Our customers are small labs that clean single wafers and photomasks and wait days for time on a production tool. We want to offer them a heated benchtop megasonic cleaning bath.

1. Volume is 300 a year. Aim for a build cost under €3,000, with dedicated tooling under €10,000 in total.
2. It cleans one SEMI M1 200 mm wafer or one SEMI P1 152 mm mask at a time. Work is loaded with tweezers, with nothing to undo, and held only at its edge or corners. Gloves stay out of the liquid.
3. Sound at nominally 0.5, 1.0 and 1.7 MHz, each within 10%, with at least 3 W/cm² of drive on the area working.
4. The liquid is deionised water or mild alkaline cleaner, at most 12 litres a fill. It heats from 20 to 80 °C within 75 minutes and holds within 1 °C.
5. During a cycle, and while draining, everything stays within 400 mm wide, 650 mm deep and 400 mm high, including drain fittings but not hose or cables. Dry mass is 25 kg at most.
6. It runs from a 220 V, 50 Hz, 16 A outlet through an IEC 60320 C19 lead, drawing 10 A at most.
7. A shut-off at the rear takes our G1/2 male hose couplings. A full bath drains within 3 minutes.
8. Design to IEC 61010-1. Low liquid stops the heat, and so do two over-temperature cut-outs that don't depend on the controller.
9. Half a litre spilled over the top must not reach live parts. The top edge takes a 250 N lean without permanent set.
10. Gloved hands work the controls from the front. A USB type B socket gives cycle records.

The maker is an ordinary equipment builder with machining, sheet metal, welding, plastics work and electrical assembly. Outside suppliers offer castings, mouldings, forgings, extrusions, printed parts, circuit boards, coatings and catalogue components.

**Design reasoning**

**What the brief asks in numbers**

- Heating 10 kg of water by 60 K takes 10 × 4.19 × 60 = 2,514 kJ. At 1,000 W that is 42 minutes before losses.
- At 220 V, 10 A allows 2,200 W. Heat takes 1,000 W of it, so sound must fit in the rest.
- The rim carries the tank, the liquid and a 250 N lean.

**1. Lay the wafer on a slope**

Upright, a 200 mm wafer with 10 mm below and 10 mm of cover needs 220 mm of liquid. With the floor at 175 mm to clear drain and electronics, and 25 mm of freeboard, the rim comes to 420 mm, over the 400 mm limit. Lying flat and face down, the wafer traps bubbles and sends the echo straight back.

I tilt it 25°, with the face to be cleaned downward. Bubbles run up the face and the echo goes aside. The wafer's top edge is then 105 mm above the floor. A tank of 260 × 330 mm covers it with 9.1 litres; 10 litres stand 117 mm deep before the carrier goes in. The tank is 150 mm deep.

**2. Fire the transducers a row at a time**

The tilted wafer casts a shadow of 200 × 181 mm. Twelve tiles of 51 × 63 mm, with 1 mm gaps, make an array of 207 × 191 mm beneath it. Driving all 386 cm² at 3 W/cm² takes 1,157 W. With the heaters that is 9.8 A before any converter loss, so it fails.

Three rows of four tiles therefore work in turn. One row is 129 cm², so 500 W gives 3.9 W/cm². One generator and one 48 V, 600 W supply serve all three rows, which also helps the cost. The price is time: each part of the wafer gets sound for a third of the cycle.

**3. Make the floor part of the resonator**

Separate tiles for each frequency would leave only a third of the array for each. Instead, tile, glue and floor ring as one plate. The tiles are 1.25 mm thick, the epoxy 0.03 mm and the 304 stainless floor 3.4 mm. I estimate thickness modes at 0.52, 0.99 and 1.70 MHz, to be tested. The floor is laser-cut, then ground on both faces, because its thickness sets the tuning.

**4. Weld the tank from flat parts**

A deep-drawn tank needs a die that would threaten the €10,000 tooling limit, and drawing would not keep the floor even. Two U-shaped halves in 1.5 mm 304 are bent on a press brake and TIG-welded to the floor and a 3 mm rim. Each half is open on one side, so it clears the punch. The metal is then passivated.

Three turned 316L fittings enter the rear wall 67 mm above the floor: two sensor wells and a level port. No screw pierces the floor.

**5. Heat the side walls and stop it several ways**

The tiles occupy the floor, so two 500 W silicone pads are bonded to the sides. Their tops are 63 mm above the floor, 4 mm below the level sensor's axis. Low liquid stops the heat before the pads run dry.

A 90 °C limiter in its own well opens the relay's control line. A 90 °C manual-reset thermostat on the wall is there to break the heater's live wire if the relay sticks shut. A full open bath may never get hot enough to open a 100 °C type. Even the 90 °C one must be tested on a full open bath with the relay bridged: it must stay shut up to 80 °C, then open.

**6. Hold the work by its edge**

Sound of 500 W can push with about 500/1,480 = 0.34 N, while a 53 g wafer weighs only 0.30 N in water. It could float off an open seat. The carrier has a 45° dovetail groove: the wafer is laid between sloping walls and slides about 60 mm downhill under the lip. A mask has its own nest below, with four corner seats.

The frame and its two sides are milled from PVDF, which suits the liquid and the wafer's edge. A moulding tool would not pay at 300 a year. The 316L wire bail lies folded forward on the carrier during a cycle. Its legs are 260 mm long, so the grip comes to rest over the front rim, about 44 mm in front of the liquid and 18 mm above the steel. With legs of 185 mm it would hang less than 20 mm above a 10 litre bath, and fingers closing round it could dip into liquid at 80 °C.

**7. Keep spills outside**

The rim overhangs the cabinet by 5 mm all round. Under it, 2.4 mm silicone sponge is squeezed to 1.6 mm, or 33%, down to twelve spacer washers. At the back, a sloping eave sheds water past the service panel and mains inlet.

The housing is one bent strip of 1.2 mm 304, powder coated and about 3.6 kg. At 2 mm it would be near 6 kg, against a 25 kg limit. A 2.5 mm deck ring inside its top carries the rim.

The drain passes through a fixed part of the rear wall, so the service panel comes off without disturbing it. The narrowest bore is 12 mm, in the hose plug.

**8. Put the electronics on a removable tray**

A galvanised base carries the supplies, boards, relay and heat sink, and drops out as one unit. Air enters through slots 4 mm wide. An aluminium shield screens the generator and guides air over the sink to an 80 mm fan. A 7 inch touchscreen sits in the front opening, framed by a polycarbonate fascia.

**Making**

- Laser and press brake: tank halves, housing, rear header, base and shield. Laser only: rim, deck, rear panel and fascia.
- Turning: wells, level port and drain nipple, the nipple from hexagon bar.
- Bending: drain pipe and bail. Die cutting: both gaskets.
- Sawn extrusion, drilled and tapped: heat sink.
- Bought: tiles, heaters, sensors, supplies, relay, screen, inlet, fan, valve, feet and fasteners.

**Assembly**

1. Weld floor, walls, rim, fittings, drain and studs; passivate and leak test.
2. Bond the tiles; fit sensors, heaters, lagging and thermostat.
3. Weld header and deck into the housing and coat it; fit screen, fascia and rim gasket.
4. Hook the housing over the drain, seat the rim and tighten twelve nuts from inside.
5. Build the base, raise it into the housing and fix six side screws.
6. Fit drain nut and valve, connect the wiring, then close the rear panel.
7. Test earth and insulation, fill, tune and calibrate; put in the carrier.

**Check against the brief**

1. Cost and tooling: not costed; suppliers' prices at 300 a year, and for the gasket and heat sink dies, must be added up before release. Flat blanks, bent parts, one shared generator and catalogue units serve the aim.
2. Work: met for both standards, with edge or corner contact: the 202 mm pocket bears on the wafer's outer 3 mm, the 152.8 mm nest on the mask's corners. The grip lies beyond the liquid whether the bail is folded forward or back.
3. Frequencies: to be tested; the estimates are within 4%. Drive density: 3.9 W/cm² by calculation, to be confirmed on test.
4. Fill: met at 10 litres of the 12 allowed. Liquid: steel, PVDF and PTFE suit it, but the level port's FKM seal may not last in hot alkali and should change to EPDM. Heating time and 1 °C control: to be tested, since the open surface loses heat.
5. Size: met within 400 × 650 × 400 mm, at 350 mm wide, 566 mm deep with the valve lever open, and 348 mm high with the bail folded forward, or 384 mm with it laid back on the rim. Mass: estimated 18 kg, to be weighed.
6. Mains: C20 inlet met. Current is about 1,650/220 = 7.5 A at unity power factor, to be measured. The supplies' real factor must be read from their data; if it brings the total over 10 A, the 48 V supply needs power-factor correction.
7. G1/2 connection: met, as the valve is female G1/2. Draining: estimated at 8 litres a minute at first, slowing as the level falls, to be tested.
8. Low-liquid stop and 90 °C limiter: provided. Second cut-out: the 90 °C thermostat is fitted, but the need counts as missed until it has opened on a full open bath with the relay bridged. IEC 61010-1: to be tested.
9. Spill: to be tested, also over the USB opening, which needs a hood if water enters. Lean: to be tested. The rim sees about 70 MPa, against a yield of about 210 MPa. A lean on the rim's corner, outside the feet, puts over 300 N on one foot, too much for a soft rubber one rated at 14 kg, or 137 N. The feet are hard polyurethane, rated at 60 kg, or 589 N, so each can bear the full bath and the lean together, (18 + 10) × 9.81 + 250 = 525 N. The six side screws, which pass the load from housing to base, need a load test.
10. USB type B socket: the housing has its opening at the control board; cycle records are to be tested. Front controls: the touchscreen sets the cycle, with glove response to be tested; missed for the mains switch, which is at the rear. A sealed two-pole switch on the front must take over, at the cost of another opening and a longer mains run. Its place beside the screen, and a path for the mains wires clear of the hot tank and the signal wires, have still to be worked out.

Trade-offs I accept:

- The frame shades the wafer's edge, so about a tenth of its lower face gets no direct sound. Whether that part comes clean stays open; if a test shows that it doesn't, the frame's bore must be bevelled, which leaves only the outer 3 mm in shade.
- Part of the drive turns to heat in the tiles and glue; how much becomes sound is to be tested.
- The level sensor guards the heaters; it does not prove that the wafer is covered, so the tank still needs a fill mark.
- PVDF absorbs sound and warms, so its core temperature needs testing at 1.7 MHz.
- The floor is level, so the last film must be wiped out, with a long-handled wiper to keep gloves dry.

I have not yet put the front switch into the model below. It holds up the release because the brief asks for it; the thermostat's test holds it up for safety.

design.py (build123d, millimetres) builds the pieces and their assembly, and ends with product, the parts list, where each made piece names the folder of its shop programs. Its other words: bodies: what moves as one, the first standing still; joins: how the copies of a body hold; joints: a tree, each at 0 in the pose drawn; after: joints that move first; holds_by: the pair that keeps a setting, or hand, or load; loose: taken away before the rest moves; stops: copies that meet at the end of a range; order: each copy with the way it comes from, and how far; show: about six seconds of the product at work; comes_out: pulls right out; slack: loose by nature, but captive; prop: only held or worked on; carries: the load of its use; yearly: how many are made in a year; spec: the ratings, loads, sizes and flows of such a product; turn: leaves its place by turning; harnesses: wires and cables with their ends, holds and runs, cut to length; fills: oil, gas, sand, potting or vacuum in a vessel, not drawn. Part 1 of 2:

FILE: design.py
"""Benchtop megasonic cleaning bath: 10 litres, 500 W of drive at 0.5, 1.0 or 1.7 MHz, 1000 W of heat."""
from math import asin, atan2, degrees, hypot, radians, tan

from build123d import *


# Cabinet
WIDTH, DEPTH, HEIGHT, CORNER, SKIN = 340, 430, 325, 20, 1.2
RIM_OVER, RIM_T, RIM_R = 5, 3, 20
EDGE_BREAK = 0.3  # cut edges that a hand meets are deburred at the bench
GASKET_T, GASKET_SET, SPACER_D = 2.4, 1.6, 11  # sponge, squeezed down to spacer washers by about 150 N a stud
HOUSING_H = 300
RIM_Z = HEIGHT - RIM_T
DECK_Z = RIM_Z - GASKET_SET
HOUSING_Z = DECK_Z - HOUSING_H
INNER_W, INNER_L = WIDTH - 2 * SKIN, DEPTH - 2 * SKIN
DECK_W, DECK_T = 16, 2.5  # the ledge under the rim
DECK = INNER_W, INNER_L, CORNER - SKIN, DECK_W
GASKET = WIDTH, DEPTH, CORNER, DECK_W + SKIN  # it covers the deck's seam
RIM_STUDS = [(x, y) for x in (-161, 161) for y in (-150, 0, 150)] + [(x, y) for x in (-140, 0, 140) for y in (-206, 206)]
M3, M4, M5 = 3.4, 4.5, 5.5  # clearance holes
CLINCH = {3: 4.2, 4: 5.4, 5: 6.4}  # holes for clinch nuts and standoffs

# Front
FASCIA_W, FASCIA_H, FASCIA_R, FASCIA_T, FASCIA_Z = 272, 145, 15, 0.5, 41
VIEW_W, VIEW_H, VIEW_R, SCREEN_Z = 156, 86, 3, 115
LENS_W, LENS_H, LENS_R, BEZEL, SCREEN_FOAM, SCREEN_GAP, SCREEN_POST = 165, 100, 5, 6, 3, 2, 8
LENS_CUT = LENS_W + 1, LENS_H + 1, LENS_R + 0.5
SCREEN_SEAL = LENS_W + 2 * BEZEL, LENS_H + 2 * BEZEL, BEZEL + 1, BEZEL - 0.5
SCREEN_BACK, SCREEN_SOCKET = 8, (24, -15)
SCREEN_HOLES = [(x, z) for x in (-94, 94) for z in (-48, 48)]

# Rear, as x and z
OPENING_X, OPENING, PANEL_LAP = 33, 190, 20  # the service opening leaves a fixed wall for the drain
HEADER_H, EAVE, EAVE_SLOPE = 30, 24, 45  # a strip bridges the opening and sheds spills past panel and inlet
PANEL_W, PANEL_H, PANEL_Z = OPENING + 2 * PANEL_LAP, 266, 21
REAR = DEPTH / 2 + SKIN
PANEL_SCREWS = [(OPENING_X + s * (OPENING / 2 + 9), z) for s in (-1, 1) for z in (55, 165, 275)]
INLET_TABS, TAB_L, ROCKER_Z = {"L": (5, 10), "N": (-5, 10), "PE": (0, -12)}, 8, 18  # 6.3 spades
INLET_AT, INLET_CUT, INLET_SCREWS, INLET_DEEP = (-22, 125), (37, 64), (-25, 25), 45  # IEC 60320 C20
FAN_AT, FAN_S, FAN_T, FAN_BORE, FAN_HUB, FAN_PITCH = (80, 84), 80, 25, 76.4, 35, 71.5
FAN_SCREWS = [(FAN_AT[0] + i * FAN_PITCH / 2, FAN_AT[1] + k * FAN_PITCH / 2) for i in (-1, 1) for k in (-1, 1)]
VENT_W, VENT_PITCH = 4, 7

# Tank
TANK_W, TANK_L, TANK_R, WALL = 260, 330, 4, 1.5
TANK_H, FLOOR_T, FLOOR_LAND = 150, 3.4, 3  # the floor is the resonator, ground to 0.02
FLOOR_Z = HEIGHT - TANK_H
UNDER = FLOOR_Z - FLOOR_T
WALL_H = TANK_H - RIM_T
SIDE = TANK_W / 2 + WALL
WELL_MID, WELL_PITCH, WELL_Z, WELL_D, WELL_EDGE, WELL_DOME = 12, 50, 242, 28, 1.5, 2.5
WELLS = [WELL_MID + k * WELL_PITCH for k in (-1, 0, 1)]
WELL_SHANK, WELL_HOLE, WELL_L, WELL_BORE, WELL_DEEP = 18, 18.3, 14, 6.2, 16.5
PORT_M, PORT_LEAD, PORT_DEEP, PORT_GRIP, SEAL = 10, 1, 15, 10, (16, 10.7, 1.5)  # M10 x 1, with a bonded seal
WELL_CROWN = (WELL_D**2 / 4 + WELL_DOME**2) / (2 * WELL_DOME)
WELL_Y = TANK_L / 2
SENSOR_D, SENSOR_L, LEVEL_BODY = 6, 20, 8
SENSOR_Y, LEVEL_Y = WELL_Y + WELL_L - WELL_DEEP + SENSOR_L, WELL_Y + WELL_L + SEAL[2]
PAD_L, PAD_H, PAD_T, PAD_Z, LAGGING_T = 300, 60, 1.5, 208, 6  # below the level sensor
STAT_Y, STAT_Z, STAT_H, STAT_STUDS, STAT_TABS = 110, 254, 11, (-12, 12), (-6, 6)

# Transducer: a close-packed array of 207 x 191 under the wafer's shadow of 200 x 181. Tile, 0.03 of epoxy and floor ring as one
# plate, whose first three thickness modes lie at 0.52, 0.99 and 1.70 MHz, so every tile works at every frequency.
# The rows fire in turn, each 129 cm2 at 3.9 W/cm2. A row's four tiles are in series: 34 ohms at 0.5 MHz, 15 at the others.
TILE_W, TILE_L, TILE_T, TILE_GAP, ARRAY_Y = 51, 63, 1.25, 1, 35
COLUMNS = [(k - 1.5) * (TILE_W + TILE_GAP) for k in range(4)]
ROWS = [ARRAY_Y + k * (TILE_L + TILE_GAP) for k in (-1, 0, 1)]

# Drain
PIPE_D, PIPE_WALL, PIPE_BEND, PIPE_LEG, DRAIN_X, DRAIN_Y = 16, 1.5, 32, 28, -115, 148
DRAIN_Z = FLOOR_Z - PIPE_LEG - PIPE_BEND
G_HALF, G_LEAD = 20.955, 1.814  # ISO 228 G1/2
NIPPLE_HEX, NIPPLE_COLLAR, NIPPLE_L, NIPPLE_RELIEF, NIPPLE_SOCKET = 30, 14, 24, (18, 3.15), 6  # a spanner holds it while nut and valve go on
NIPPLE_LEAD_IN, PIPE_SOCKET, WASHER_T = 1.2, 16.25, 4
DRAIN_HOLE, DRAIN_DROP = 23, 14  # a slot, in which the nipple sinks as the rim's studs enter the deck
PIPE_BORE, PIPE_REACH = PIPE_D - 2 * PIPE_WALL, INNER_L / 2 - NIPPLE_COLLAR + NIPPLE_SOCKET - DRAIN_Y
VALVE_L, VALVE_DEEP, VALVE_GRIP, VALVE_BORE, VALVE_BALL = 55, 13, 11, 15, 25
VALVE_Y = INNER_L / 2 + NIPPLE_L - VALVE_GRIP + VALVE_L / 2

# Carrier: it holds the work aslant, the face to be cleaned downward. The stream and the bubbles run up along that face, and the echo
# goes aside. At this slope a wafer also passes 35, 25 and 87% of the sound to its upper face. Heights are from the frame's underside.
CARRIER_W, CARRIER_L, CARRIER_R, CARRIER_T, TILT = 226, 220, 4, 20, 25
CARRIER_AT, CARRIER_BORE, LANE_Z, NOTCH_W, NOTCH_Z = (ARRAY_Y - 6, 50), 194, 12, 40, 6  # notches for tweezers and for draining
WAFER_D, WAFER_T = 200, 0.725  # SEMI M1
WAFER_POCKET, WAFER_Z, LIP_SLOPE = 202, 14, 45  # a dovetail groove, into which the wafer's weight wedges its edge
BAY_Y, LEAD_IN, FUNNEL_R, FUNNEL_LAND = -30, 30, 4.5, 1  # the wafer is laid between sloping walls, and slides under the lip
MASK_NEST, MASK_Z, NEST_RELIEF, NEST_PITCH = 152.8, 5, 12, 148  # for a SEMI P1 mask of 152
COOLING_D = 8  # PVDF absorbs the sound, so the bath flows through the two thick corners
COOLING_HOLES = [(s * x, y) for s in (-1, 1) for x, y in ((46, 99), (62, 95), (78, 95), (92, 88), (94, 73), (96, 58))]
SIDE_SCREWS, SIDE_SCREW_Z, SIDE_M, SIDE_TAP, SIDE_HOLE = (-45, 45), 6, 6, 20, 6.2
# The sides reach to within 3 of the tank's walls, and so place the work over the array; corners as y and height over the floor
SIDE_OUTLINE = [(-162, 0), (-138, 0), (-5, 56), (100, 0), (132, 0), (162, 14), (162, 50), (40, 96), (-18, 86), (-162, 14)]
SIDE_T, SIDE_R, PIVOT = 10, 8, (ARRAY_Y, 82)
BAIL_D, BAIL_H, BAIL_R, BAIL_PIN = 5, 260, 8, 19
BAIL_W = CARRIER_W - 2 * BAIL_R
SLOPE = Pos(0, *CARRIER_AT) * Rot(X=-TILT)
SIDE_HOLES = [tuple((SLOPE * Pos(0, v, SIDE_SCREW_Z)).position)[1:] for v in SIDE_SCREWS]


def lean(y, high):
    """The bail's angle from upright when its legs lie on this edge."""
    run, rise = abs(y - PIVOT[0]), high - PIVOT[1]
    return degrees(atan2(run, rise) - asin(BAIL_D / 2 / hypot(run, rise)))


# In use it lies forward on the carrier and just clears the rim, its grip dry and 44 in front of the water
BAIL_STOWED, BAIL_BACK = (lean(*tuple((SLOPE * Pos(0, s * CARRIER_L / 2, CARRIER_T)).position)[1:]) for s in (-1, 1))  # folded onto the carrier

# Base and what stands on it
FOOT_H, FOOT_SEAT, BASE_T, BASE_LIP, BASE_PLAY = 20, 4.2, 2, 20, 0.4
BASE_W, BASE_L = INNER_W - 2 * BASE_PLAY, INNER_L - 2 * BASE_PLAY
LIP_LONG, LIP_SHORT, LIP_SCREWS, LIP_Z = 380, 250, (-165, 0, 165), 32
BED = FOOT_H + BASE_T
FEET = [(x, y) for x in (-150, 150) for y in (-170, 195)]
MAIN, MAIN_AT, AUX, AUX_AT = (225, 124, 41, 9), (-82, -77), (99, 82, 30, 5), (-103, 157)  # length, width, height, terminals
MAIN_HOLES = [(u, v) for u in (-75, 75) for v in (-25, 25)]
AUX_HOLES, SUPPLY_TAP = [(-27.5, 0), (27.5, 0)], 4  # both supplies allow a screw 3 deep
MAIN_SCREWS = [(MAIN_AT[0] + v, MAIN_AT[1] + u) for u, v in MAIN_HOLES]
AUX_SCREWS = [(AUX_AT[0] + v, AUX_AT[1] + u) for u, v in AUX_HOLES]
TERMINAL_PITCH, TERMINAL_STEP = 9.5, 17
RELAY_AT, RELAY_HOLES, RELAY_GRID, RELAY_TOP = (-36, 140), (-23.8, 23.8), (25.4, 48.6), 17.5
RELAY_SCREWS = [(RELAY_AT[0], RELAY_AT[1] + v) for v in RELAY_HOLES]
EARTHS = [(-155, 145), (-155, 60), (-155, 20)]  # for the inlet, the supplies, and housing and tank
BOARD_POST, BOARD_T = 20, 1.6
BOARD_Z = FOOT_H + BOARD_POST
GENERATOR, GENERATOR_AT = (112, 230), (7, -50)  # from its front left corner
GENERATOR_HOLES = [(x, y) for x in (5, 107) for y in (5, 55, 125, 225)] + [(56, 5)]
CONTROL, CONTROL_AT, USB_Y = (110, 80), (54, -150), 22
USB_AT, USB_CUT = (CONTROL_AT[1] + USB_Y, BOARD_Z + BOARD_T + 5.5), (17, 16, 2)  # USB type B, in the right side
CONTROL_HOLES = [(x, y) for x in (5, 105) for y in (5, 75)]
BOARD_POSTS = [(at[0] + x, at[1] + y) for at, holes in ((GENERATOR_AT, GENERATOR_HOLES), (CONTROL_AT, CONTROL_HOLES)) for x, y in holes]
FET_X, FET_ROWS, FET_BACK, FET_HOLE, FET_WASHER, INSULATOR_T, TRANSFORMER_AT = 108.5, (205, 155), 2.5, 18, 0.6, 1.5, (66, 180)  # on the generator
TRANSFORMER_PINS = [(15, 15), (15, 0), (15, -15), (-15, -15), (-15, 0), (-15, 15)]
FET_PINS = [(FET_X, y + k * 5.45) for y in FET_ROWS for k in (1, 0, -1)]
SINK_X, SINK_Y = GENERATOR_AT[0] + FET_X + FET_BACK + INSULATOR_T, 125
SINK_L, SINK_H, SINK_W, SINK_SPINE, FIN_T, FIN_PITCH, FIN_R, FINS = 110, 53, 28, 8, 2, 9, 0.8, 5
SINK_FEET = [(19, v) for v in (-42, 42)]
SINK_TAPS = [(GENERATOR_AT[1] + y - SINK_Y, BOARD_Z + BOARD_T + FET_HOLE - BED) for y in FET_ROWS]
SINK_SCREWS = [(SINK_X + u, SINK_Y + v) for u, v in SINK_FEET]
SHIELD_AT, SHIELD_W, SHIELD_L, SHIELD_H, SHIELD_T, SHIELD_FOOT = (77, 108), 150, 156, 58, 1, 11
SHIELD_HOLES = [(u, v) for u in (-81, 81) for v in (-60, 60)]
SHIELD_SCREWS = [(SHIELD_AT[0] + u, SHIELD_AT[1] + v) for u, v in SHIELD_HOLES]
INTAKES = [(108, -190, 9), (108, -110, 11), (90, -20, 17), (-60, 72, 11)]  # middle, slots
INTAKE_L, TIE_H = 30, 4.5

# What the boards' sockets carry, pin by pin
LINK = ["GND", "CLOCK", "GND", "RUN", "BAND_A", "BAND_B", "ROW_A", "ROW_B", "CURRENT", "HOT"]
SCREEN_LINES = ["+5V", "TX", "RX", "GND"]
SENSOR_LINES = ["FORCE", "RTD_P", "RTD_N", "WET", "LIMITED", "VIN", "WET", "GND"]

UP = (Align.CENTER, Align.CENTER, Align.MIN)
DOWN = (Align.CENTER, Align.CENTER, Align.MAX)


def holes(places, d):
    with Locations(*places):
        Circle(d / 2, mode=Mode.SUBTRACT)


def band(w, l, r, wide):
    """A rounded rectangular ring, by its outside."""
    RectangleRounded(w, l, r)
    RectangleRounded(w - 2 * wide, l - 2 * wide, r - wide, mode=Mode.SUBTRACT)


def folded(points, t):
    """The section of a sheet bent at a radius of one thickness, by its middle line."""
    with BuildLine():
        FilletPolyline(*points, radius=1.5 * t)
        path = wire()
    trace(path, t)


def cut_edges(face):
    """A sheet's outline and slots; round holes stay square for their screws and clinch nuts."""
    return face.edges().filter_by(lambda edge: not edge.is_closed)


def make_housing():
    with BuildPart() as housing:
        with BuildSketch():
            band(WIDTH, DEPTH, CORNER, SKIN)
            with Locations((OPENING_X, DEPTH / 2)):
                Rectangle(OPENING, 10, mode=Mode.SUBTRACT)
        extrude(amount=HOUSING_H)
        with BuildSketch(Plane.XZ), Locations((0, SCREEN_Z - HOUSING_Z)):
            RectangleRounded(*LENS_CUT)
            with Locations(*SCREEN_HOLES):
                Circle(CLINCH[3] / 2)
        extrude(amount=DEPTH, mode=Mode.SUBTRACT)
        with BuildSketch(Plane.XZ), Locations((0, -HOUSING_Z)):
            with Locations(*PANEL_SCREWS):
                Circle(CLINCH[4] / 2)
            with Locations((DRAIN_X, DRAIN_Z + DRAIN_DROP / 2)):
                SlotCenterToCenter(DRAIN_DROP, DRAIN_HOLE, rotation=90)
        extrude(amount=-DEPTH, mode=Mode.SUBTRACT)
        with BuildSketch(Plane.YZ), Locations(*[(y, LIP_Z - HOUSING_Z) for y in LIP_SCREWS]):
            Circle(M4 / 2)
        extrude(amount=WIDTH, both=True, mode=Mode.SUBTRACT)
        with BuildSketch(Plane.YZ), Locations((USB_AT[0], USB_AT[1] - HOUSING_Z)):
            RectangleRounded(*USB_CUT)
        extrude(amount=WIDTH, mode=Mode.SUBTRACT)
        chamfer(housing.edges(Select.LAST).group_by(Axis.X)[-1] + housing.edges().group_by(Axis.Z)[0], EDGE_BREAK)
    return housing.part


def make_rear_header():
    with BuildPart() as header:
        with BuildSketch(Plane.YZ):
            folded([(0, HEADER_H), (0, 0), Vector(EAVE, 0).rotate(Axis.Z, -EAVE_SLOPE)], SKIN)
        extrude(amount=OPENING / 2, both=True)
        chamfer(header.faces().sort_by(Axis.Y)[-1].edges(), EDGE_BREAK)
    return header.part


def deck_ring(outline, t, hole):
    with BuildPart() as ring:
        with BuildSketch():
            band(*outline)
            holes(RIM_STUDS, hole)
        extrude(amount=t)
    return ring.part


def make_deck():
    return deck_ring(DECK, DECK_T, M5)


def make_rim_gasket():
    return deck_ring(GASKET, GASKET_T, SPACER_D)


def make_fascia():
    with BuildPart() as fascia:
        with BuildSketch() as outline:
            Rectangle(FASCIA_W, FASCIA_H, align=(Align.CENTER, Align.MIN))
            fillet(outline.vertices().group_by(Axis.Y)[-1], FASCIA_R)
            with Locations((0, SCREEN_Z - FASCIA_Z)):
                RectangleRounded(VIEW_W, VIEW_H, VIEW_R, mode=Mode.SUBTRACT)
        extrude(amount=FASCIA_T)
    return fascia.part


def make_screen_gasket():
    with BuildPart() as gasket:
        with BuildSketch():
            band(*SCREEN_SEAL)
        extrude(amount=SCREEN_FOAM)
    return gasket.part


def panel_outline():
    with BuildSketch() as outline:
        with Locations((OPENING_X, PANEL_Z + PANEL_H / 2)):
            RectangleRounded(PANEL_W, PANEL_H, 3)
        holes(PANEL_SCREWS, M4)
        holes(FAN_SCREWS, M5)
        with Locations(INLET_AT):
            RectangleRounded(*INLET_CUT, 2, mode=Mode.SUBTRACT)
            holes([(x, 0) for x in INLET_SCREWS], CLINCH[3])
        for k in range(-4, 5):  # fan guard
            with Locations((FAN_AT[0], FAN_AT[1] + k * VENT_PITCH)):
                SlotOverall(round((FAN_BORE**2 - (2 * k * VENT_PITCH) ** 2) ** 0.5), VENT_W, mode=Mode.SUBTRACT)
    return outline.sketch


def make_rear_panel():
    with BuildPart() as panel:
        extrude(panel_outline(), SKIN)
        outside, *_, inside = panel.faces().sort_by(Axis.Z)
        chamfer(cut_edges(outside) + inside.outer_wire().edges(), EDGE_BREAK)
    return panel.part


def base_plate():
    with BuildSketch() as plate:
        RectangleRounded(BASE_W - 4 * BASE_T, BASE_L - 4 * BASE_T, 12)
        holes(FEET, CLINCH[5])
        holes(RELAY_SCREWS, CLINCH[4])
        holes(BOARD_POSTS + SHIELD_SCREWS, CLINCH[3])
        holes(EARTHS, 4)
        holes(MAIN_SCREWS + SINK_SCREWS, M4)
        holes(AUX_SCREWS, M3)
        for x, y, count in INTAKES:
            with Locations((x, y)), GridLocations(VENT_PITCH, 0, count, 1):
                SlotOverall(INTAKE_L, VENT_W, rotation=90, mode=Mode.SUBTRACT)
    return plate.sketch


def base_lip(across, along):
    """A lip and its bend, on the +x side of the base."""
    mid = (across - BASE_T) / 2
    with BuildPart() as lip:
        with BuildSketch(Plane.XZ):
            folded([(mid - 2 * BASE_T, BASE_T / 2), (mid, BASE_T / 2), (mid, BASE_LIP)], BASE_T)
        extrude(amount=along / 2, both=True)
        chamfer(lip.faces().filter_by(Plane.XZ).edges(), EDGE_BREAK)
    return lip.part


def make_base():
    with BuildPart() as base:
        extrude(base_plate(), BASE_T)
        chamfer(cut_edges(base.faces().sort_by(Axis.Z)[0]), EDGE_BREAK)
        for angle, across, along in ((0, BASE_W, LIP_LONG), (90, BASE_L, LIP_SHORT)):
            with PolarLocations(0, 2, angle):
                add(base_lip(across, along))
        with BuildSketch(Plane.YZ), Locations(*[(y, LIP_Z - FOOT_H) for y in LIP_SCREWS]):
            Circle(CLINCH[4] / 2)
        extrude(amount=WIDTH, both=True, mode=Mode.SUBTRACT)
    return base.part


def make_shield():
    with BuildPart() as shield:
        with BuildSketch(Plane.XZ):
            mid, toe, low, top = (SHIELD_W - SHIELD_T) / 2, SHIELD_W / 2 + SHIELD_FOOT, SHIELD_T / 2, SHIELD_H - SHIELD_T / 2
            folded([(-toe, low), (-mid, low), (-mid, top), (mid, top), (mid, low), (toe, low)], SHIELD_T)
        extrude(amount=SHIELD_L / 2, both=True)
        with Locations(*SHIELD_HOLES):
            Hole(M3 / 2)
    return shield.part


def sink_section():
    """A spine for the transistors, a foot, and fins that lie along the air stream."""
    with BuildSketch() as section:
        Rectangle(SINK_SPINE, SINK_H, align=Align.MIN)
        Rectangle(SINK_W, SINK_SPINE, align=Align.MIN)
        with Locations(*[(0, SINK_H - FIN_T - k * FIN_PITCH) for k in range(FINS)]):
            Rectangle(SINK_W, FIN_T, align=Align.MIN)
        fillet(section.vertices(), FIN_R)
    return section.sketch


def make_heat_sink():
    with BuildPart() as sink:
        extrude(Plane.XZ * sink_section(), SINK_L / 2, both=True)
        with Locations(*SINK_FEET):
            Cylinder(4 / 2, SINK_SPINE, align=UP, mode=Mode.SUBTRACT)  # M4
        with Locations(Plane.YZ), Locations(*SINK_TAPS):
            Cylinder(3 / 2, SINK_SPINE, align=UP, mode=Mode.SUBTRACT)  # M3
    return sink.part


def rim_outline():
    with BuildSketch() as outline:
        RectangleRounded(WIDTH + 2 * RIM_OVER, DEPTH + 2 * RIM_OVER, RIM_R)
        RectangleRounded(TANK_W, TANK_L, TANK_R, mode=Mode.SUBTRACT)
    return outline.sketch


def make_rim():
    with BuildPart() as rim:
        extrude(rim_outline(), RIM_T)
        under, *_, top = rim.faces().sort_by(Axis.Z)
        chamfer(top.edges() + under.outer_wire().edges(), EDGE_BREAK)  # the edge at the tank's seam stays square
    return rim.part


def make_tank_front():
    with BuildPart() as half:
        with BuildSketch():
            band(TANK_W + 2 * WALL, TANK_L + 2 * WALL, TANK_R + WALL, WALL)
            split(bisect_by=Plane.XZ)
        extrude(amount=WALL_H)
    return half.part


def make_tank_back():
    with BuildPart() as half:
        add(make_tank_front(), rotation=(0, 0, 180))
        with BuildSketch(Plane.XZ), Locations(*[(x, WELL_Z - FLOOR_Z) for x in WELLS]):
            Circle(WELL_HOLE / 2)
        extrude(amount=-TANK_L, mode=Mode.SUBTRACT)
    return half.part


def make_tank_floor():
    out = WALL + FLOOR_LAND
    with BuildPart() as floor:
        with BuildSketch():
            RectangleRounded(TANK_W + 2 * out, TANK_L + 2 * out, TANK_R + out)
            holes([(DRAIN_X, DRAIN_Y)], PIPE_SOCKET)
        extrude(amount=FLOOR_T)
    return floor.part


def make_sensor_well():
    """A domed head, wet on +z, with a blind bore for a sensor."""
    r, top = WELL_SHANK / 2, WELL_EDGE + WELL_DOME
    with BuildPart() as well:
        with BuildSketch(Plane.XZ):
            with BuildLine():
                Polyline((0, top), (0, -WELL_L), (r, -WELL_L), (r, 0), (WELL_D / 2, 0), (WELL_D / 2, WELL_EDGE))
                RadiusArc((0, top), (WELL_D / 2, WELL_EDGE), WELL_CROWN)
            make_face()
        revolve()
        with Locations((0, 0, -WELL_L)):
            Cylinder(WELL_BORE / 2, WELL_DEEP, align=UP, mode=Mode.SUBTRACT)
    return well.part


def make_level_port():
    """A well that is drilled through and tapped, so that the level sensor's prism stands in the water."""
    with BuildPart() as port:
        add(make_sensor_well())
        Hole(WELL_BORE / 2)
        with Locations((0, 0, -WELL_L)):
            Cylinder(PORT_M / 2, PORT_DEEP, align=UP, mode=Mode.SUBTRACT)
    return port.part


def make_drain_pipe():
    with BuildPart() as pipe:
        with BuildLine(Plane.YZ):
            FilletPolyline((0, 0), (0, DRAIN_Z - FLOOR_Z), (PIPE_REACH, DRAIN_Z - FLOOR_Z), radius=PIPE_BEND)
        with BuildSketch():
            Circle(PIPE_D / 2)
            Circle(PIPE_BORE / 2, mode=Mode.SUBTRACT)
        sweep()
    return pipe.part


def make_drain_nipple():
    with BuildPart() as nipple:
        with BuildSketch():
            RegularPolygon(NIPPLE_HEX / 2, 6, major_radius=False)
        extrude(amount=-NIPPLE_COLLAR)
        Cylinder(NIPPLE_RELIEF[0] / 2, NIPPLE_L, align=UP)
        with Locations((0, 0, NIPPLE_L)):
            Cylinder(G_HALF / 2, NIPPLE_L - NIPPLE_RELIEF[1], align=DOWN)
        chamfer(nipple.edges().group_by(Axis.Z)[-1], NIPPLE_LEAD_IN)
        Hole(PIPE_BORE / 2)
        with Locations((0, 0, -NIPPLE_COLLAR)):
            Cylinder(PIPE_SOCKET / 2, NIPPLE_SOCKET, align=UP, mode=Mode.SUBTRACT)
    return nipple.part


def funnel(w, l, y, floor):
    """A recess whose walls open upward, to lead the work in."""
    with BuildSketch(Plane.XY.offset(floor + FUNNEL_LAND), mode=Mode.PRIVATE) as seat, Locations((0, y)):
        RectangleRounded(w, l, FUNNEL_R)
    extrude(seat.sketch, -FUNNEL_LAND, mode=Mode.SUBTRACT)
    extrude(seat.sketch, CARRIER_T, taper=-LEAD_IN, mode=Mode.SUBTRACT)


def make_carrier():
    with BuildPart() as carrier:
        with BuildSketch():
            RectangleRounded(CARRIER_W, CARRIER_L, CARRIER_R)
            Circle(CARRIER_BORE / 2, mode=Mode.SUBTRACT)
        extrude(amount=CARRIER_T)
        for wide, floor, slope in ((CARRIER_BORE, LANE_Z, 0), (WAFER_POCKET, WAFER_Z, LIP_SLOPE)):  # lane and groove, open to the front
            with BuildSketch(Plane.XY.offset(floor)):
                SlotCenterPoint((0, -CARRIER_L / 2), (0, 0), wide)
            extrude(amount=CARRIER_T, taper=slope, mode=Mode.SUBTRACT)
        funnel(WAFER_POCKET, CARRIER_L, BAY_Y - CARRIER_L / 2, WAFER_Z)
        funnel(MASK_NEST, MASK_NEST, 0, MASK_Z)
        with Locations((0, 0, MASK_Z)), GridLocations(NEST_PITCH, NEST_PITCH, 2, 2):
            Cylinder(NEST_RELIEF / 2, CARRIER_T, align=UP, mode=Mode.SUBTRACT)
        with Locations((0, 0, NOTCH_Z)):
            Box(NOTCH_W, CARRIER_L, CARRIER_T, align=UP, mode=Mode.SUBTRACT)
        with Locations(*COOLING_HOLES):
            Hole(COOLING_D / 2)
        with Locations(*[Pos(s * (CARRIER_W - SIDE_TAP) / 2, v, SIDE_SCREW_Z) * Rot(Y=90) for s in (-1, 1) for v in SIDE_SCREWS]):
            Cylinder(SIDE_M / 2, SIDE_TAP, mode=Mode.SUBTRACT)
    return carrier.part


def side_outline():
    with BuildSketch() as outline:
        Polygon(*SIDE_OUTLINE, align=None)
        fillet(outline.vertices(), SIDE_R)
    return outline.sketch


def make_carrier_side():
    with BuildPart() as side:
        with BuildSketch():
            add(side_outline())
            holes(SIDE_HOLES, SIDE_HOLE)
            holes([PIVOT], M5)
        extrude(amount=SIDE_T / 2, both=True)
    return side.part


def make_bail():
    with BuildPart() as bail:
        with BuildLine(Plane.XZ):
            x = BAIL_W / 2
            FilletPolyline((-x - BAIL_PIN, 0), (-x, 0), (-x, BAIL_H), (x, BAIL_H), (x, 0), (x + BAIL_PIN, 0), radius=BAIL_R)
        with BuildSketch(Plane.YZ.offset(-x - BAIL_PIN)):
            Circle(BAIL_D / 2)
        sweep()
    return bail.part


def bare_board(size, mounts, *drills):
    with BuildPart() as board:
        with BuildSketch():
            Rectangle(*size, align=Align.MIN)
            for places, d in ((mounts, 3.2), *drills):
                holes(places, d)
        extrude(amount=BOARD_T)
    return board.part


def make_control_board():
    return bare_board(CONTROL, CONTROL_HOLES)


def make_generator_board():
    return bare_board(GENERATOR, GENERATOR_HOLES, (FET_PINS, 1.5), ([(TRANSFORMER_AT[0] + u, TRANSFORMER_AT[1] + v) for u, v in TRANSFORMER_PINS], 2))


# Bought parts


def make_ring(outer, bore, height):
    with BuildPart() as ring:
        Cylinder(outer / 2, height, align=UP)
        if bore:
            Hole(bore / 2)
    return ring.part


def make_slab(length, width, t, r=0, hole=0):
    with BuildPart() as slab:
        Box(length, width, t, align=UP)
        if r:
            fillet(slab.edges().filter_by(Axis.Z), r)
        if hole:
            Hole(hole / 2)
    return slab.part


def make_screw(d, length):
    head, high = {3: (5.6, 2.4), 4: (8, 3.1), 4.8: (9.1, 4), 5: (9.5, 3.7)}[d]
    with BuildPart() as screw:
        Cylinder(head / 2, high, align=UP)
        fillet(screw.edges().group_by(Axis.Z)[-1], high / 2)
        Cylinder(d / 2, length, align=DOWN)
        with Locations((0, 0, high)), Locations(Rot(Z=0), Rot(Z=90)):
            Box(d, d / 5, high, mode=Mode.SUBTRACT)
    return screw.part


def make_inlet_screw():
    with BuildPart() as screw:
        Cone(1.5, 3.35, 1.85, align=DOWN)
        Cylinder(1.5, 8, align=DOWN)
        with BuildSketch():
            RegularPolygon(1, 6, major_radius=False)
        extrude(amount=-1.2, mode=Mode.SUBTRACT)
    return screw.part


def make_nut(d, flats, high, flange=0):
    with BuildPart() as nut:
        with BuildSketch():
            RegularPolygon(flats / 2, 6, major_radius=False)
        extrude(amount=high)
        if flange:
            Cylinder(flange / 2, 1, align=UP)
        Hole(d / 2)
    return nut.part


def make_clinch_nut(d):
    body, high = {3: (6.3, 1.5), 4: (7.9, 2), 5: (8.7, 2)}[d]
    with BuildPart() as nut:
        Cylinder(body / 2, high, align=UP)
        Cylinder(CLINCH[d] / 2, 0.9, align=DOWN)
        Hole(d / 2)
    return nut.part


def make_weld_stud(d, length):
    with BuildPart() as stud:
        Cylinder(d / 2 + 0.75, 1, align=UP)
        Cylinder(d / 2, length, align=UP)
    return stud.part


def make_side_screw():
    with BuildPart() as screw:
        with BuildSketch():
            RegularPolygon(5, 6, major_radius=False)
        extrude(amount=4)
        Cylinder(SIDE_M / 2, 25, align=DOWN)
    return screw.part


def make_level_sensor():
    """Its shoulder lies on z = 0, its prism toward +z."""
    reach = SEAL[2] + WELL_L + WELL_EDGE + WELL_DOME
    with BuildPart() as sensor:
        with BuildSketch():
            RegularPolygon(8.5, 6, major_radius=False)
        extrude(amount=-LEVEL_BODY)
        Cylinder(PORT_M / 2, SEAL[2] + PORT_GRIP, align=UP)
        Cylinder(SENSOR_D / 2, reach, align=UP)
        with Locations((0, 0, reach)):
            Cone(SENSOR_D / 2, 0.3, 2.7, align=UP)
    return sensor.part


def make_foot():
    with BuildPart() as foot:
        Cone(10, 12.5, FOOT_H, align=UP)
        fillet(foot.edges().group_by(Axis.Z)[0], 2)
        Hole(5.3 / 2)
        Cylinder(5.5, FOOT_H - FOOT_SEAT, align=UP, mode=Mode.SUBTRACT)
    return foot.part


def make_screen():
    """The glass lies on z = 0, the electronics behind it."""
    with BuildPart() as screen:
        with BuildSketch():
            RectangleRounded(LENS_W, LENS_H, LENS_R)
        extrude(amount=-SCREEN_POST)
        with Locations((0, 0, -SCREEN_POST)):
            Box(LENS_W + 2 * BEZEL, LENS_H + 2 * BEZEL, SCREEN_POST - SKIN - SCREEN_GAP, align=UP)
            Box(198, LENS_H + 2 * BEZEL, BOARD_T, align=DOWN)
            Box(120, 60, SCREEN_BACK, align=DOWN)
            with Locations((*SCREEN_SOCKET, -SCREEN_BACK)):
                Box(12.5, 5.9, 5.2, align=UP, mode=Mode.SUBTRACT)  # JST XH 4
        with Locations(*SCREEN_HOLES):
            Hole(M3 / 2)
    return screen.part


def terminal(size, k):
    """The top of a supply's terminal screw k."""
    length, width, height, _ = size
    return (length - TERMINAL_STEP) / 2, 3 - width / 2 + (k + 0.5) * TERMINAL_PITCH, height - 10.5


def make_supply(size, mounts, thread):
    length, width, height, ends = size
    with BuildPart() as supply:
        Box(length, width, 5, align=UP)
        with Locations((-TERMINAL_STEP / 2, 0)):
            Box(length - TERMINAL_STEP, width, height, align=UP)
            with Locations((0, 0, height)), GridLocations(10, 0, length // 14, 1):
                Box(4, width - 24, 2, mode=Mode.SUBTRACT)  # vents
        with Locations(terminal(size, (ends - 1) / 2)[:2]):
            Box(TERMINAL_STEP, ends * TERMINAL_PITCH + 1.5, height - 13, align=UP)
        with Locations(*[terminal(size, k) for k in range(ends)]):
            Cylinder(3.3, 2.5, align=DOWN)
        with Locations(*mounts):
            Cylinder(thread / 2, SUPPLY_TAP, align=UP, mode=Mode.SUBTRACT)
    return supply.part


def make_heater_relay():
    with BuildPart() as relay:
        Box(45, 60, 23, align=UP)
        fillet(relay.edges().filter_by(Axis.Z), 2)
        with Locations(*[(0, v, 3) for v in RELAY_HOLES]):
            Box(10, 14, 20, align=UP, mode=Mode.SUBTRACT)
            Hole(M4 / 2)
        with Locations((0, 0, RELAY_TOP - 2.5)), GridLocations(*RELAY_GRID, 2, 2):
            Box(11, 12, 8, align=UP, mode=Mode.SUBTRACT)
            Cylinder(3.5, 2.5, align=UP)
    return relay.part


def make_thermostat():
    with BuildPart() as stat:
        Cylinder(8.5, 1.5, align=UP)
        Cylinder(7.5, STAT_H, align=UP)
        Cylinder(1.5, STAT_H + 4, align=UP)  # reset button
        with BuildSketch(Plane.XY.offset(1)):
            SlotOverall(32, 9)
            holes([(u, 0) for u in STAT_STUDS], M3)
        extrude(amount=0.6)
        with Locations(*[(0, v, STAT_H) for v in STAT_TABS]):
            Box(6.3, 0.8, TAB_L, align=UP)
    return stat.part


def make_inlet():
    with BuildPart() as inlet:
        with BuildSketch():
            RectangleRounded(41, 68, 2)
            SlotOverall(60, 12)
        extrude(amount=3)
        with BuildSketch():
            RectangleRounded(INLET_CUT[0] - 0.4, INLET_CUT[1] - 0.4, 2.3)
        extrude(amount=-INLET_DEEP)
        with BuildSketch(Plane.XY.offset(3)), Locations((0, -16)):
            RectangleRounded(32.5, 24.5, 3.5)
        extrude(amount=-21, mode=Mode.SUBTRACT)
        with Locations((-6.5, -20, -18), (6.5, -20, -18), (0, -12, -18)):
            Box(5, 2, 18, align=UP)
        with Locations(*[(*at, -INLET_DEEP) for at in INLET_TABS.values()]):
            Box(0.8, 6.3, TAB_L, align=DOWN)
        with Locations((0, ROCKER_Z, 3)):
            Box(19.2, 13, 18, mode=Mode.SUBTRACT)  # the rocker's well
        with Locations(*[(x, 0, 3) for x in INLET_SCREWS]):
            CounterSinkHole(M3 / 2, 3.35, counter_sink_angle=90)
    return inlet.part


def make_rocker():
    with BuildPart() as rocker:
        with BuildSketch(Plane.XZ):
            Polygon((-8.8, 3.2), (-8.2, -3), (8.2, -3), (8.8, 3.2), (0, 1.8), align=None)
        extrude(amount=6.3, both=True)
    return rocker.part


def make_fan_frame():
    with BuildPart() as frame:
        with BuildSketch(Plane.XY, Plane.XY.offset(FAN_T - 4)):
            RectangleRounded(FAN_S, FAN_S, 3.5)
        extrude(amount=4)
        Cylinder(FAN_S / 2 - 0.2, FAN_T, align=UP)
        Hole(FAN_BORE / 2)
        Cylinder(FAN_HUB / 2, 3, align=UP)
        with Locations(Rot(Z=0), Rot(Z=90)):
            Box(FAN_BORE + 1, 4, 3, align=UP)
        with GridLocations(FAN_PITCH, FAN_PITCH, 2, 2):
            Hole(4.3 / 2)
    return frame.part


def make_fan_rotor():
    with BuildPart() as rotor:
        Cylinder(FAN_HUB / 2, 21)
        with PolarLocations(26, 7), Locations(Rot(X=50)):
            Box(21, 22, 1)
    return rotor.part


def make_valve_body():
    with BuildPart() as body:
        with BuildSketch(Plane.XZ):
            RegularPolygon(13, 6, major_radius=False)
        extrude(amount=VALVE_L / 2, both=True)
        Cylinder(16, VALVE_L - 2 * VALVE_DEEP - 2, rotation=(90, 0, 0))
        Cylinder(7.5, 29, align=UP)
        Cylinder(VALVE_BORE / 2, VALVE_L, rotation=(90, 0, 0), mode=Mode.SUBTRACT)
        with GridLocations(0, VALVE_L - VALVE_DEEP, 1, 2):
            Cylinder(G_HALF / 2, VALVE_DEEP, rotation=(90, 0, 0), mode=Mode.SUBTRACT)
        Sphere(VALVE_BALL / 2 + 0.05, mode=Mode.SUBTRACT)
        Cylinder(4.05, 29, align=UP, mode=Mode.SUBTRACT)
    return body.part


def make_valve_lever():
    """Ball, stem and lever, shut."""
    with BuildPart() as lever:
        Sphere(VALVE_BALL / 2)
        Cylinder(4, 37, align=UP)
        Cylinder(VALVE_BORE / 2, VALVE_L, rotation=(0, 90, 0), mode=Mode.SUBTRACT)
        with BuildSketch(Plane.XZ):
            folded([(-8, 30.8), (11, 30.8), (24, 42.5), (92, 42.5)], 3)
        extrude(amount=8, both=True)
    return lever.part


def make_hose_plug():
    with BuildPart() as plug:
        with BuildSketch():
            RegularPolygon(12, 6, major_radius=False)
        extrude(amount=8)
        Cylinder(G_HALF / 2, VALVE_GRIP, align=DOWN)
        Cylinder(8.5, 30, align=UP)
        chamfer(plug.edges().group_by(Axis.Z)[-1], 1)
        with Locations((0, 0, 16)):
            Torus(9.5, 2, mode=Mode.SUBTRACT)
        Hole(6)
    return plug.part


def make_transistor():
    """TO-247, its leads through z = 0 and its back toward +x."""
    with BuildPart() as fet:
        with Locations((0, 0, FET_HOLE + 6)):
            Box(2 * FET_BACK, 16, 21, align=DOWN)
        with GridLocations(0, 5.45, 1, 3):
            Box(0.6, 1.2, 7)
        with Locations(Pos(Z=FET_HOLE) * Rot(Y=90)):
            Hole(1.8)
    return fet.part


def make_transformer():
    with BuildPart() as transformer:
        Box(38, 40, 24, align=UP)
        fillet(transformer.edges().filter_by(Axis.Z), 3)
        with Locations(*TRANSFORMER_PINS):
            Cylinder(0.9, 4, align=DOWN)
    return transformer.part


def make_tie_mount():
    with BuildPart() as mount:
        Box(19, 19, 1.5, align=UP)
        Box(6, 9, TIE_H, align=UP)
        with Locations((0, 0, 1.5)):
            Box(6, 5, 1.8, align=UP, mode=Mode.SUBTRACT)
    return mount.part


def make_wafer():
    with BuildPart() as wafer:
        Cylinder(WAFER_D / 2, WAFER_T, align=UP)
        with Locations((0, WAFER_D / 2)):
            Box(1.4, 1.4, 2, rotation=(0, 0, 45), mode=Mode.SUBTRACT)  # notch
    return wafer.part


# Where +z of a piece points once it is fitted
BELOW, FORE, AFT = Rot(X=180), Rot(X=90), Rot(X=90) * Rot(Y=180)
OUT = {1: Plane.YZ.location, -1: Rot(Z=180) * Plane.YZ.location}
MAIN_PLACE, AUX_PLACE = Pos(*MAIN_AT, BED) * Rot(Z=90), Pos(*AUX_AT, BED) * Rot(Z=-90)
SCREEN_PLACE = Pos(0, -DEPTH / 2, SCREEN_Z) * FORE
INLET_PLACE = Pos(INLET_AT[0], REAR, INLET_AT[1]) * AFT
FAN_PLACE = Pos(FAN_AT[0], DEPTH / 2, FAN_AT[1]) * FORE
ON_GENERATOR = Pos(*GENERATOR_AT, BOARD_Z + BOARD_T)
VALVE_PLACE = Pos(DRAIN_X, VALVE_Y, DRAIN_Z) * Rot(Y=-90)  # its lever stays clear of the rear panel
CARRIER_PLACE = Pos(Z=FLOOR_Z) * SLOPE
BONDS = [Pos(-122, 80, UNDER) * BELOW, Pos(-INNER_W / 2, 60, 120) * OUT[1], Pos(22, DEPTH / 2, 185) * FORE]  # earth studs: tank, housing, rear panel
LUG = 0.8  # a ring terminal under a nut
TIES = [("Base-1", Pos(-118, 72, BED) * Rot(Z=90)), ("Base-1", Pos(-8, 10, BED)), ("Base-1", Pos(-8, -65, BED)),
        ("Shield-1", Pos(45, 60, BED + SHIELD_H) * Rot(Z=90)), ("Housing-1", Pos(-INNER_W / 2, 175, 200) * OUT[1]),
        *[("Housing-1", Pos(INNER_W / 2, *at) * OUT[-1] * Rot(Z=90)) for at in ((130, 100), (-10, 90))],
        *[("Tank back-1", Pos(x, TANK_L / 2 + WALL, 280) * AFT * Rot(Z=90)) for x in (85, 0, -85)],
        *[("Tank floor-1", Pos(115, y, UNDER) * BELOW * Rot(Z=-90)) for y in ROWS]]

if __name__ == "__main__":
    m3, m4, stud, flange_nut = make_screw(3, 6), make_screw(4, 8), make_weld_stud(4, 12), make_nut(4, 7, 4.6, 10)
    clinch3, clinch4 = make_clinch_nut(3), make_clinch_nut(4)
    assembly = Compound(children=[
        Pos(Z=UNDER) * make_tank_floor(),  # Tank floor-1
        Pos(Z=FLOOR_Z) * make_tank_front(),  # Tank front-1
        Pos(Z=FLOOR_Z) * make_tank_back(),  # Tank back-1
        Pos(Z=RIM_Z) * make_rim(),  # Rim-1
        Pos(DRAIN_X, DRAIN_Y, FLOOR_Z) * make_drain_pipe(),  # Drain pipe-1
        Pos(DRAIN_X, INNER_L / 2, DRAIN_Z) * AFT * make_drain_nipple(),  # Drain nipple-1
        *[Pos(*at, RIM_Z) * BELOW * stud for at in RIM_STUDS],  # Weld stud
        *[place * stud for place in BONDS],  # Weld stud
        *[Pos(*at, DECK_Z - DECK_T) * BELOW * flange_nut for at in RIM_STUDS],  # Rim nut
        *[Pos(x, y, UNDER - TILE_T) * make_slab(TILE_W, TILE_L, TILE_T) for y in ROWS for x in COLUMNS],  # Piezo tile
        *[Pos(x, WELL_Y, WELL_Z) * FORE * make_sensor_well() for x in WELLS[:2]],  # Sensor well
        Pos(WELLS[2], WELL_Y, WELL_Z) * FORE * make_level_port(),  # Level port-1
        Pos(WELLS[2], LEVEL_Y, WELL_Z) * FORE * make_ring(*SEAL),  # Level seal-1
        Pos(WELLS[0], SENSOR_Y, WELL_Z) * FORE * make_ring(SENSOR_D, 0, SENSOR_L),  # Bath sensor-1
        Pos(WELLS[1], SENSOR_Y, WELL_Z) * FORE * make_ring(SENSOR_D, 0, SENSOR_L),  # Temperature limiter-1
        Pos(WELLS[2], LEVEL_Y, WELL_Z) * FORE * make_level_sensor(),  # Level sensor-1
        *[Pos(s * SIDE, 0, PAD_Z) * OUT[s] * make_slab(PAD_L, PAD_H, PAD_T, 3) for s in (-1, 1)],  # Heater pad
        *[Pos(s * (SIDE + PAD_T), -10, PAD_Z) * OUT[s] * make_slab(PAD_L - 20, PAD_H, LAGGING_T, 3) for s in (-1, 1)],  # Lagging
        Pos(-SIDE, STAT_Y, STAT_Z) * OUT[-1] * make_thermostat(),  # Thermostat-1
        *[Pos(-SIDE, STAT_Y + u, STAT_Z) * OUT[-1] * make_weld_stud(3, 6) for u in STAT_STUDS],  # Thermostat stud
        *[Pos(-SIDE - 1.6, STAT_Y + u, STAT_Z) * OUT[-1] * make_nut(3, 5.5, 2.4) for u in STAT_STUDS],  # Thermostat nut
        Pos(Z=HOUSING_Z) * make_housing(),  # Housing-1
        Pos(OPENING_X, (DEPTH - SKIN) / 2, DECK_Z - HEADER_H) * make_rear_header(),  # Rear header-1
        Pos(Z=DECK_Z - DECK_T) * make_deck(),  # Deck-1
        Pos(Z=DECK_Z) * make_rim_gasket(),  # Rim gasket-1
        *[Pos(*at, DECK_Z) * make_ring(SPACER_D, 6.4, GASKET_SET) for at in RIM_STUDS],  # Rim spacer
        Pos(0, -DEPTH / 2, FASCIA_Z) * FORE * make_fascia(),  # Fascia-1
        SCREEN_PLACE * make_screen(),  # Touchscreen-1
        Pos(0, SKIN - DEPTH / 2, SCREEN_Z) * AFT * make_screen_gasket(),  # Screen gasket-1
        *[Pos(x, -DEPTH / 2, SCREEN_Z + z) * AFT * make_ring(CLINCH[3], 3, SCREEN_POST) for x, z in SCREEN_HOLES],  # Screen standoff
        *[Pos(x, SCREEN_POST + BOARD_T - DEPTH / 2, SCREEN_Z + z) * AFT * m3 for x, z in SCREEN_HOLES],  # Screen screw
        Pos(Y=REAR) * FORE * make_rear_panel(),  # Rear panel-1
        *[Pos(x, INNER_L / 2, z) * FORE * clinch4 for x, z in PANEL_SCREWS],  # Panel nut
        *[Pos(x, REAR, z) * AFT * make_screw(4, 6) for x, z in PANEL_SCREWS],  # Panel screw
        INLET_PLACE * make_inlet(),  # Mains inlet-1
        INLET_PLACE * Pos(0, ROCKER_Z, 2) * Rot(Y=-9) * make_rocker(),  # Mains rocker-1
        *[INLET_PLACE * Pos(x, 0, -SKIN) * BELOW * clinch3 for x in INLET_SCREWS],  # Inlet nut
        *[INLET_PLACE * Pos(x, 0, 3) * make_inlet_screw() for x in INLET_SCREWS],  # Inlet screw
        FAN_PLACE * make_fan_frame(),  # Fan frame-1
        FAN_PLACE * Pos(Z=13.8) * make_fan_rotor(),  # Fan rotor-1
        *[Pos(x, REAR, z) * AFT * make_screw(4.8, 9.5) for x, z in FAN_SCREWS],  # Fan screw
        Pos(DRAIN_X, DEPTH / 2, DRAIN_Z) * AFT * make_ring(60, 22, WASHER_T),  # Drain washer-1
        Pos(DRAIN_X, DEPTH / 2 + WASHER_T, DRAIN_Z) * AFT * make_nut(G_HALF, 27, 6),  # Drain nut-1
        VALVE_PLACE * make_valve_body(),  # Valve body-1
        VALVE_PLACE * make_valve_lever(),  # Valve lever-1
        VALVE_PLACE * Pos(Y=VALVE_L / 2) * AFT * make_hose_plug(),  # Hose plug-1
        Pos(Z=FOOT_H) * make_base(),  # Base-1
        *[Pos(s * (BASE_W / 2 - BASE_T), y, LIP_Z) * OUT[-s] * clinch4 for s in (-1, 1) for y in LIP_SCREWS],  # Base nut
        *[Pos(s * WIDTH / 2, y, LIP_Z) * OUT[s] * make_screw(4, 6) for s in (-1, 1) for y in LIP_SCREWS],  # Base screw
        *[Pos(*at) * make_foot() for at in FEET],  # Foot
        *[Pos(*at, BED) * make_clinch_nut(5) for at in FEET],  # Foot nut
        *[Pos(*at, FOOT_H - FOOT_SEAT) * BELOW * make_screw(5, 10) for at in FEET],  # Foot screw
        MAIN_PLACE * make_supply(MAIN, MAIN_HOLES, 4),  # Main supply-1
        *[Pos(*at, FOOT_H) * BELOW * make_screw(4, 5) for at in MAIN_SCREWS],  # Main supply screw
        AUX_PLACE * make_supply(AUX, AUX_HOLES, 3),  # Control supply-1
        *[Pos(*at, FOOT_H) * BELOW * make_screw(3, 5) for at in AUX_SCREWS],  # Control supply screw
        Pos(*RELAY_AT, BED) * make_heater_relay(),  # Solid state relay-1
        *[Pos(*at, FOOT_H) * BELOW * clinch4 for at in RELAY_SCREWS],  # Relay nut
        *[Pos(*at, BED + 3) * m4 for at in RELAY_SCREWS],  # Relay screw
        *[Pos(*at, FOOT_H) * make_ring(4, 0, 12) for at in EARTHS],  # Earth stud
        *[Pos(*at, BED + LUG) * flange_nut for at in EARTHS],  # Earth nut
        *[place * Pos(Z=1 + LUG) * flange_nut for place in BONDS],  # Earth nut
        *[Pos(*at, FOOT_H) * make_ring(CLINCH[3], 3, BOARD_POST) for at in BOARD_POSTS],  # Board standoff
        *[Pos(*at, BOARD_Z + BOARD_T) * m3 for at in BOARD_POSTS],  # Board screw
        Pos(*CONTROL_AT, BOARD_Z) * make_control_board(),  # Control board-1
        Pos(*GENERATOR_AT, BOARD_Z) * make_generator_board(),  # Generator board-1
        ON_GENERATOR * Pos(*TRANSFORMER_AT) * make_transformer(),  # RF transformer-1
        *[ON_GENERATOR * Pos(FET_X, y) * make_transistor() for y in FET_ROWS],  # Transistor
        *[Pos(SINK_X, SINK_Y + v, BED + z) * OUT[-1] * make_slab(20, 32, INSULATOR_T, hole=M3) for v, z in SINK_TAPS],  # Insulator
        *[ON_GENERATOR * Pos(FET_X - FET_BACK, y, FET_HOLE) * OUT[-1] * make_ring(7, 3.2, FET_WASHER) for y in FET_ROWS],  # Transistor washer
        *[ON_GENERATOR * Pos(FET_X - FET_BACK - FET_WASHER, y, FET_HOLE) * OUT[-1] * make_screw(3, 12) for y in FET_ROWS],  # Transistor screw
        Pos(SINK_X, SINK_Y, BED) * make_heat_sink(),  # Heat sink-1

        *[Pos(*at, FOOT_H) * BELOW * m4 for at in SINK_SCREWS],  # Sink screw
        Pos(*SHIELD_AT, BED) * make_shield(),  # Shield-1
        *[Pos(*at, FOOT_H) * BELOW * clinch3 for at in SHIELD_SCREWS],  # Shield nut
        *[Pos(*at, BED + SHIELD_T) * m3 for at in SHIELD_SCREWS],  # Shield screw
        *[place * make_tie_mount() for _, place in TIES],  # Tie mount
        CARRIER_PLACE * make_carrier(),  # Carrier-1
        *[Pos(s * (CARRIER_W + SIDE_T) / 2, 0, FLOOR_Z) * OUT[1] * make_carrier_side() for s in (-1, 1)],  # Carrier side
        *[Pos(s * (CARRIER_W / 2 + SIDE_T), y, FLOOR_Z + z) * OUT[s] * make_side_screw() for s in (-1, 1) for y, z in SIDE_HOLES],  # Side screw
        Pos(Z=FLOOR_Z) * Pos(0, *PIVOT) * Rot(X=BAIL_STOWED) * make_bail(),  # Bail-1
        CARRIER_PLACE * Pos(0, (WAFER_POCKET - WAFER_D) / 2 - WAFER_T * tan(radians(LIP_SLOPE)), WAFER_Z) * make_wafer(),  # Wafer-1
    ])


def copies(name, last, first=1):
    return [f"{name}-{k}" for k in range(first, last + 1)]


def made(folder, material, finish):
    return {"folder": folder, "material": material, "finish": finish}


def unit(name, material, finish, grams, *threads):
    return {"bought": name, "material": material, "finish": finish, "grams": grams, "threads": list(threads)}


def thread(male, d, pitch, start, end):
    return {"male": male, "d": d, "pitch": pitch, "from": start, "to": end}


def joined(these, to, how):
    return [[copy, to, how] for copy in these]


def put(these, way, travel=30):
    return {"put": [these] if isinstance(these, str) else these, "from": way, "travel": travel}


def spot(place, *at):
    return [round(c, 2) for c in (place * Pos(*at)).position]


def end(on, by, out, *pins):
    """Single wire ends, numbered from 1."""
    return {"on": on, "by": by, "out": out, "at": [sum(c) / len(pins) for c in zip(*pins)], "pins": {str(k): at for k, at in enumerate(pins, 1)}}


def ring(on, place, out):
    return {"on": on, "by": "ring M4", "at": spot(place), "out": out, "row": list(place.z_axis.direction)}


def socket(board, ref):
    return {"board": f"{board} board-1", "ref": ref}


def tie(k, bundle):
    place = TIES[k - 1][1]
    return {"tie": f"Tie mount-{k}", "at": spot(place, 0, 0, TIE_H + bundle / 2), "along": list(place.y_axis.direction)}


def main_forks(*ks):
    return end("Main supply-1", "fork", BACK, *[spot(MAIN_PLACE, *terminal(MAIN, k)) for k in ks]) | {"row": TOP}


def aux_forks(*ks):
    return end("Control supply-1", "fork", FRONT, *[spot(AUX_PLACE, *terminal(AUX, k)) for k in ks]) | {"row": TOP}


def relay_forks(out):
    return end("Solid state relay-1", "fork", out, *[spot(Pos(*RELAY_AT, BED), s * RELAY_GRID[0] / 2, out[1] * RELAY_GRID[1] / 2, RELAY_TOP) for s in (-1, 1)]) | {"row": TOP}


def inlet_spades(*names):
    return end("Mains inlet-1", "spade 6.3", FRONT, *[spot(INLET_PLACE, *INLET_TABS[name], -INLET_DEEP - TAB_L / 2) for name in names])


def earth_ring(k, out):
    return ring(f"Earth stud-{k}", Pos(*EARTHS[k - 1], BED), out)


def row_feed(k, length):
    """A screened pair from the generator to one row. Pin 1 of a tile is its back, pin 2 the tab of its bonded face."""
    y, z, hot, cold = ROWS[k - 1], UNDER - TILE_T, f"OUT{k}", f"BACK{k}"
    tiles = {f"tile{n}": end(f"Piezo tile-{4 * (k - 1) + n}", "solder", BOTTOM, [x - 3, y, z], [x + 3, y, z]) for n, x in enumerate(COLUMNS, 1)}
    series = [(hot, "strip.1", "tile1.1"), (f"LEFT{k}", "tile1.2", "tile2.1"), (f"MIDDLE{k}", "tile2.2", "tile3.1"), (f"RIGHT{k}", "tile3.2", "tile4.1"), (cold, "tile4.2", "strip.2")]
    return {"name": f"Feed {k}", "after": "Tie mount-11",
            "ends": {"jack": socket("Generator", f"J{k + 2}") | {"keyed": "coding pins"}, "strip": {"by": "strip", "at": [90, y, 164], "along": LEFT}, **tiles},
            "holds": {"tie": tie(10 + k, 5.4), "near": {"at": [52, y - 8, 145], "along": LEFT}, "far": {"at": [-48, y - 8, 145], "along": LEFT}},
            "runs": [["jack", length, [50 + 15 * k, y / 2 - 18, 104], [140, y, 112], "tie", 25.1, "strip", 47, "near", 102, "far"],
                     ["near", 50, "tile4"], ["near", 45, "tile3"], ["far", 45, "tile2"], ["far", 50, "tile1"]],
            "cables": [{"kind": "2x0.75 screened PTFE cable", "d": 5.4, "from": "jack", "to": "strip",  # the screen ends on the plug's middle pole
                        "cores": [[hot, "1", "1", "white", 5.8], [cold, "3", "2", "black", 5.8]]}],
            "wires": [[*link, "AWG20 PTFE white", 5.8] for link in series]}


TOP, BOTTOM, FRONT, BACK, LEFT, RIGHT = [0, 0, 1], [0, 0, -1], [0, -1, 0], [0, 1, 0], [-1, 0, 0], [1, 0, 0]
S304, S316, STEEL, WHITE = "stainless steel 304", "stainless steel 316L", "stainless steel", "#dfe9f0 paint"
INLET = "IEC appliance inlet with two-pole switch, 12 A circuit breaker and mains filter, C20, 250 V 16 A, screwed"
FAN, VALVE = "cooling fan 80 x 80 x 25, 48 V 3 W", "stainless ball valve G1/2, female, lever, DN 15, PTFE seats"
CARRIER = ["Carrier-1", *copies("Carrier side", 2), *copies("Side screw", 4)]
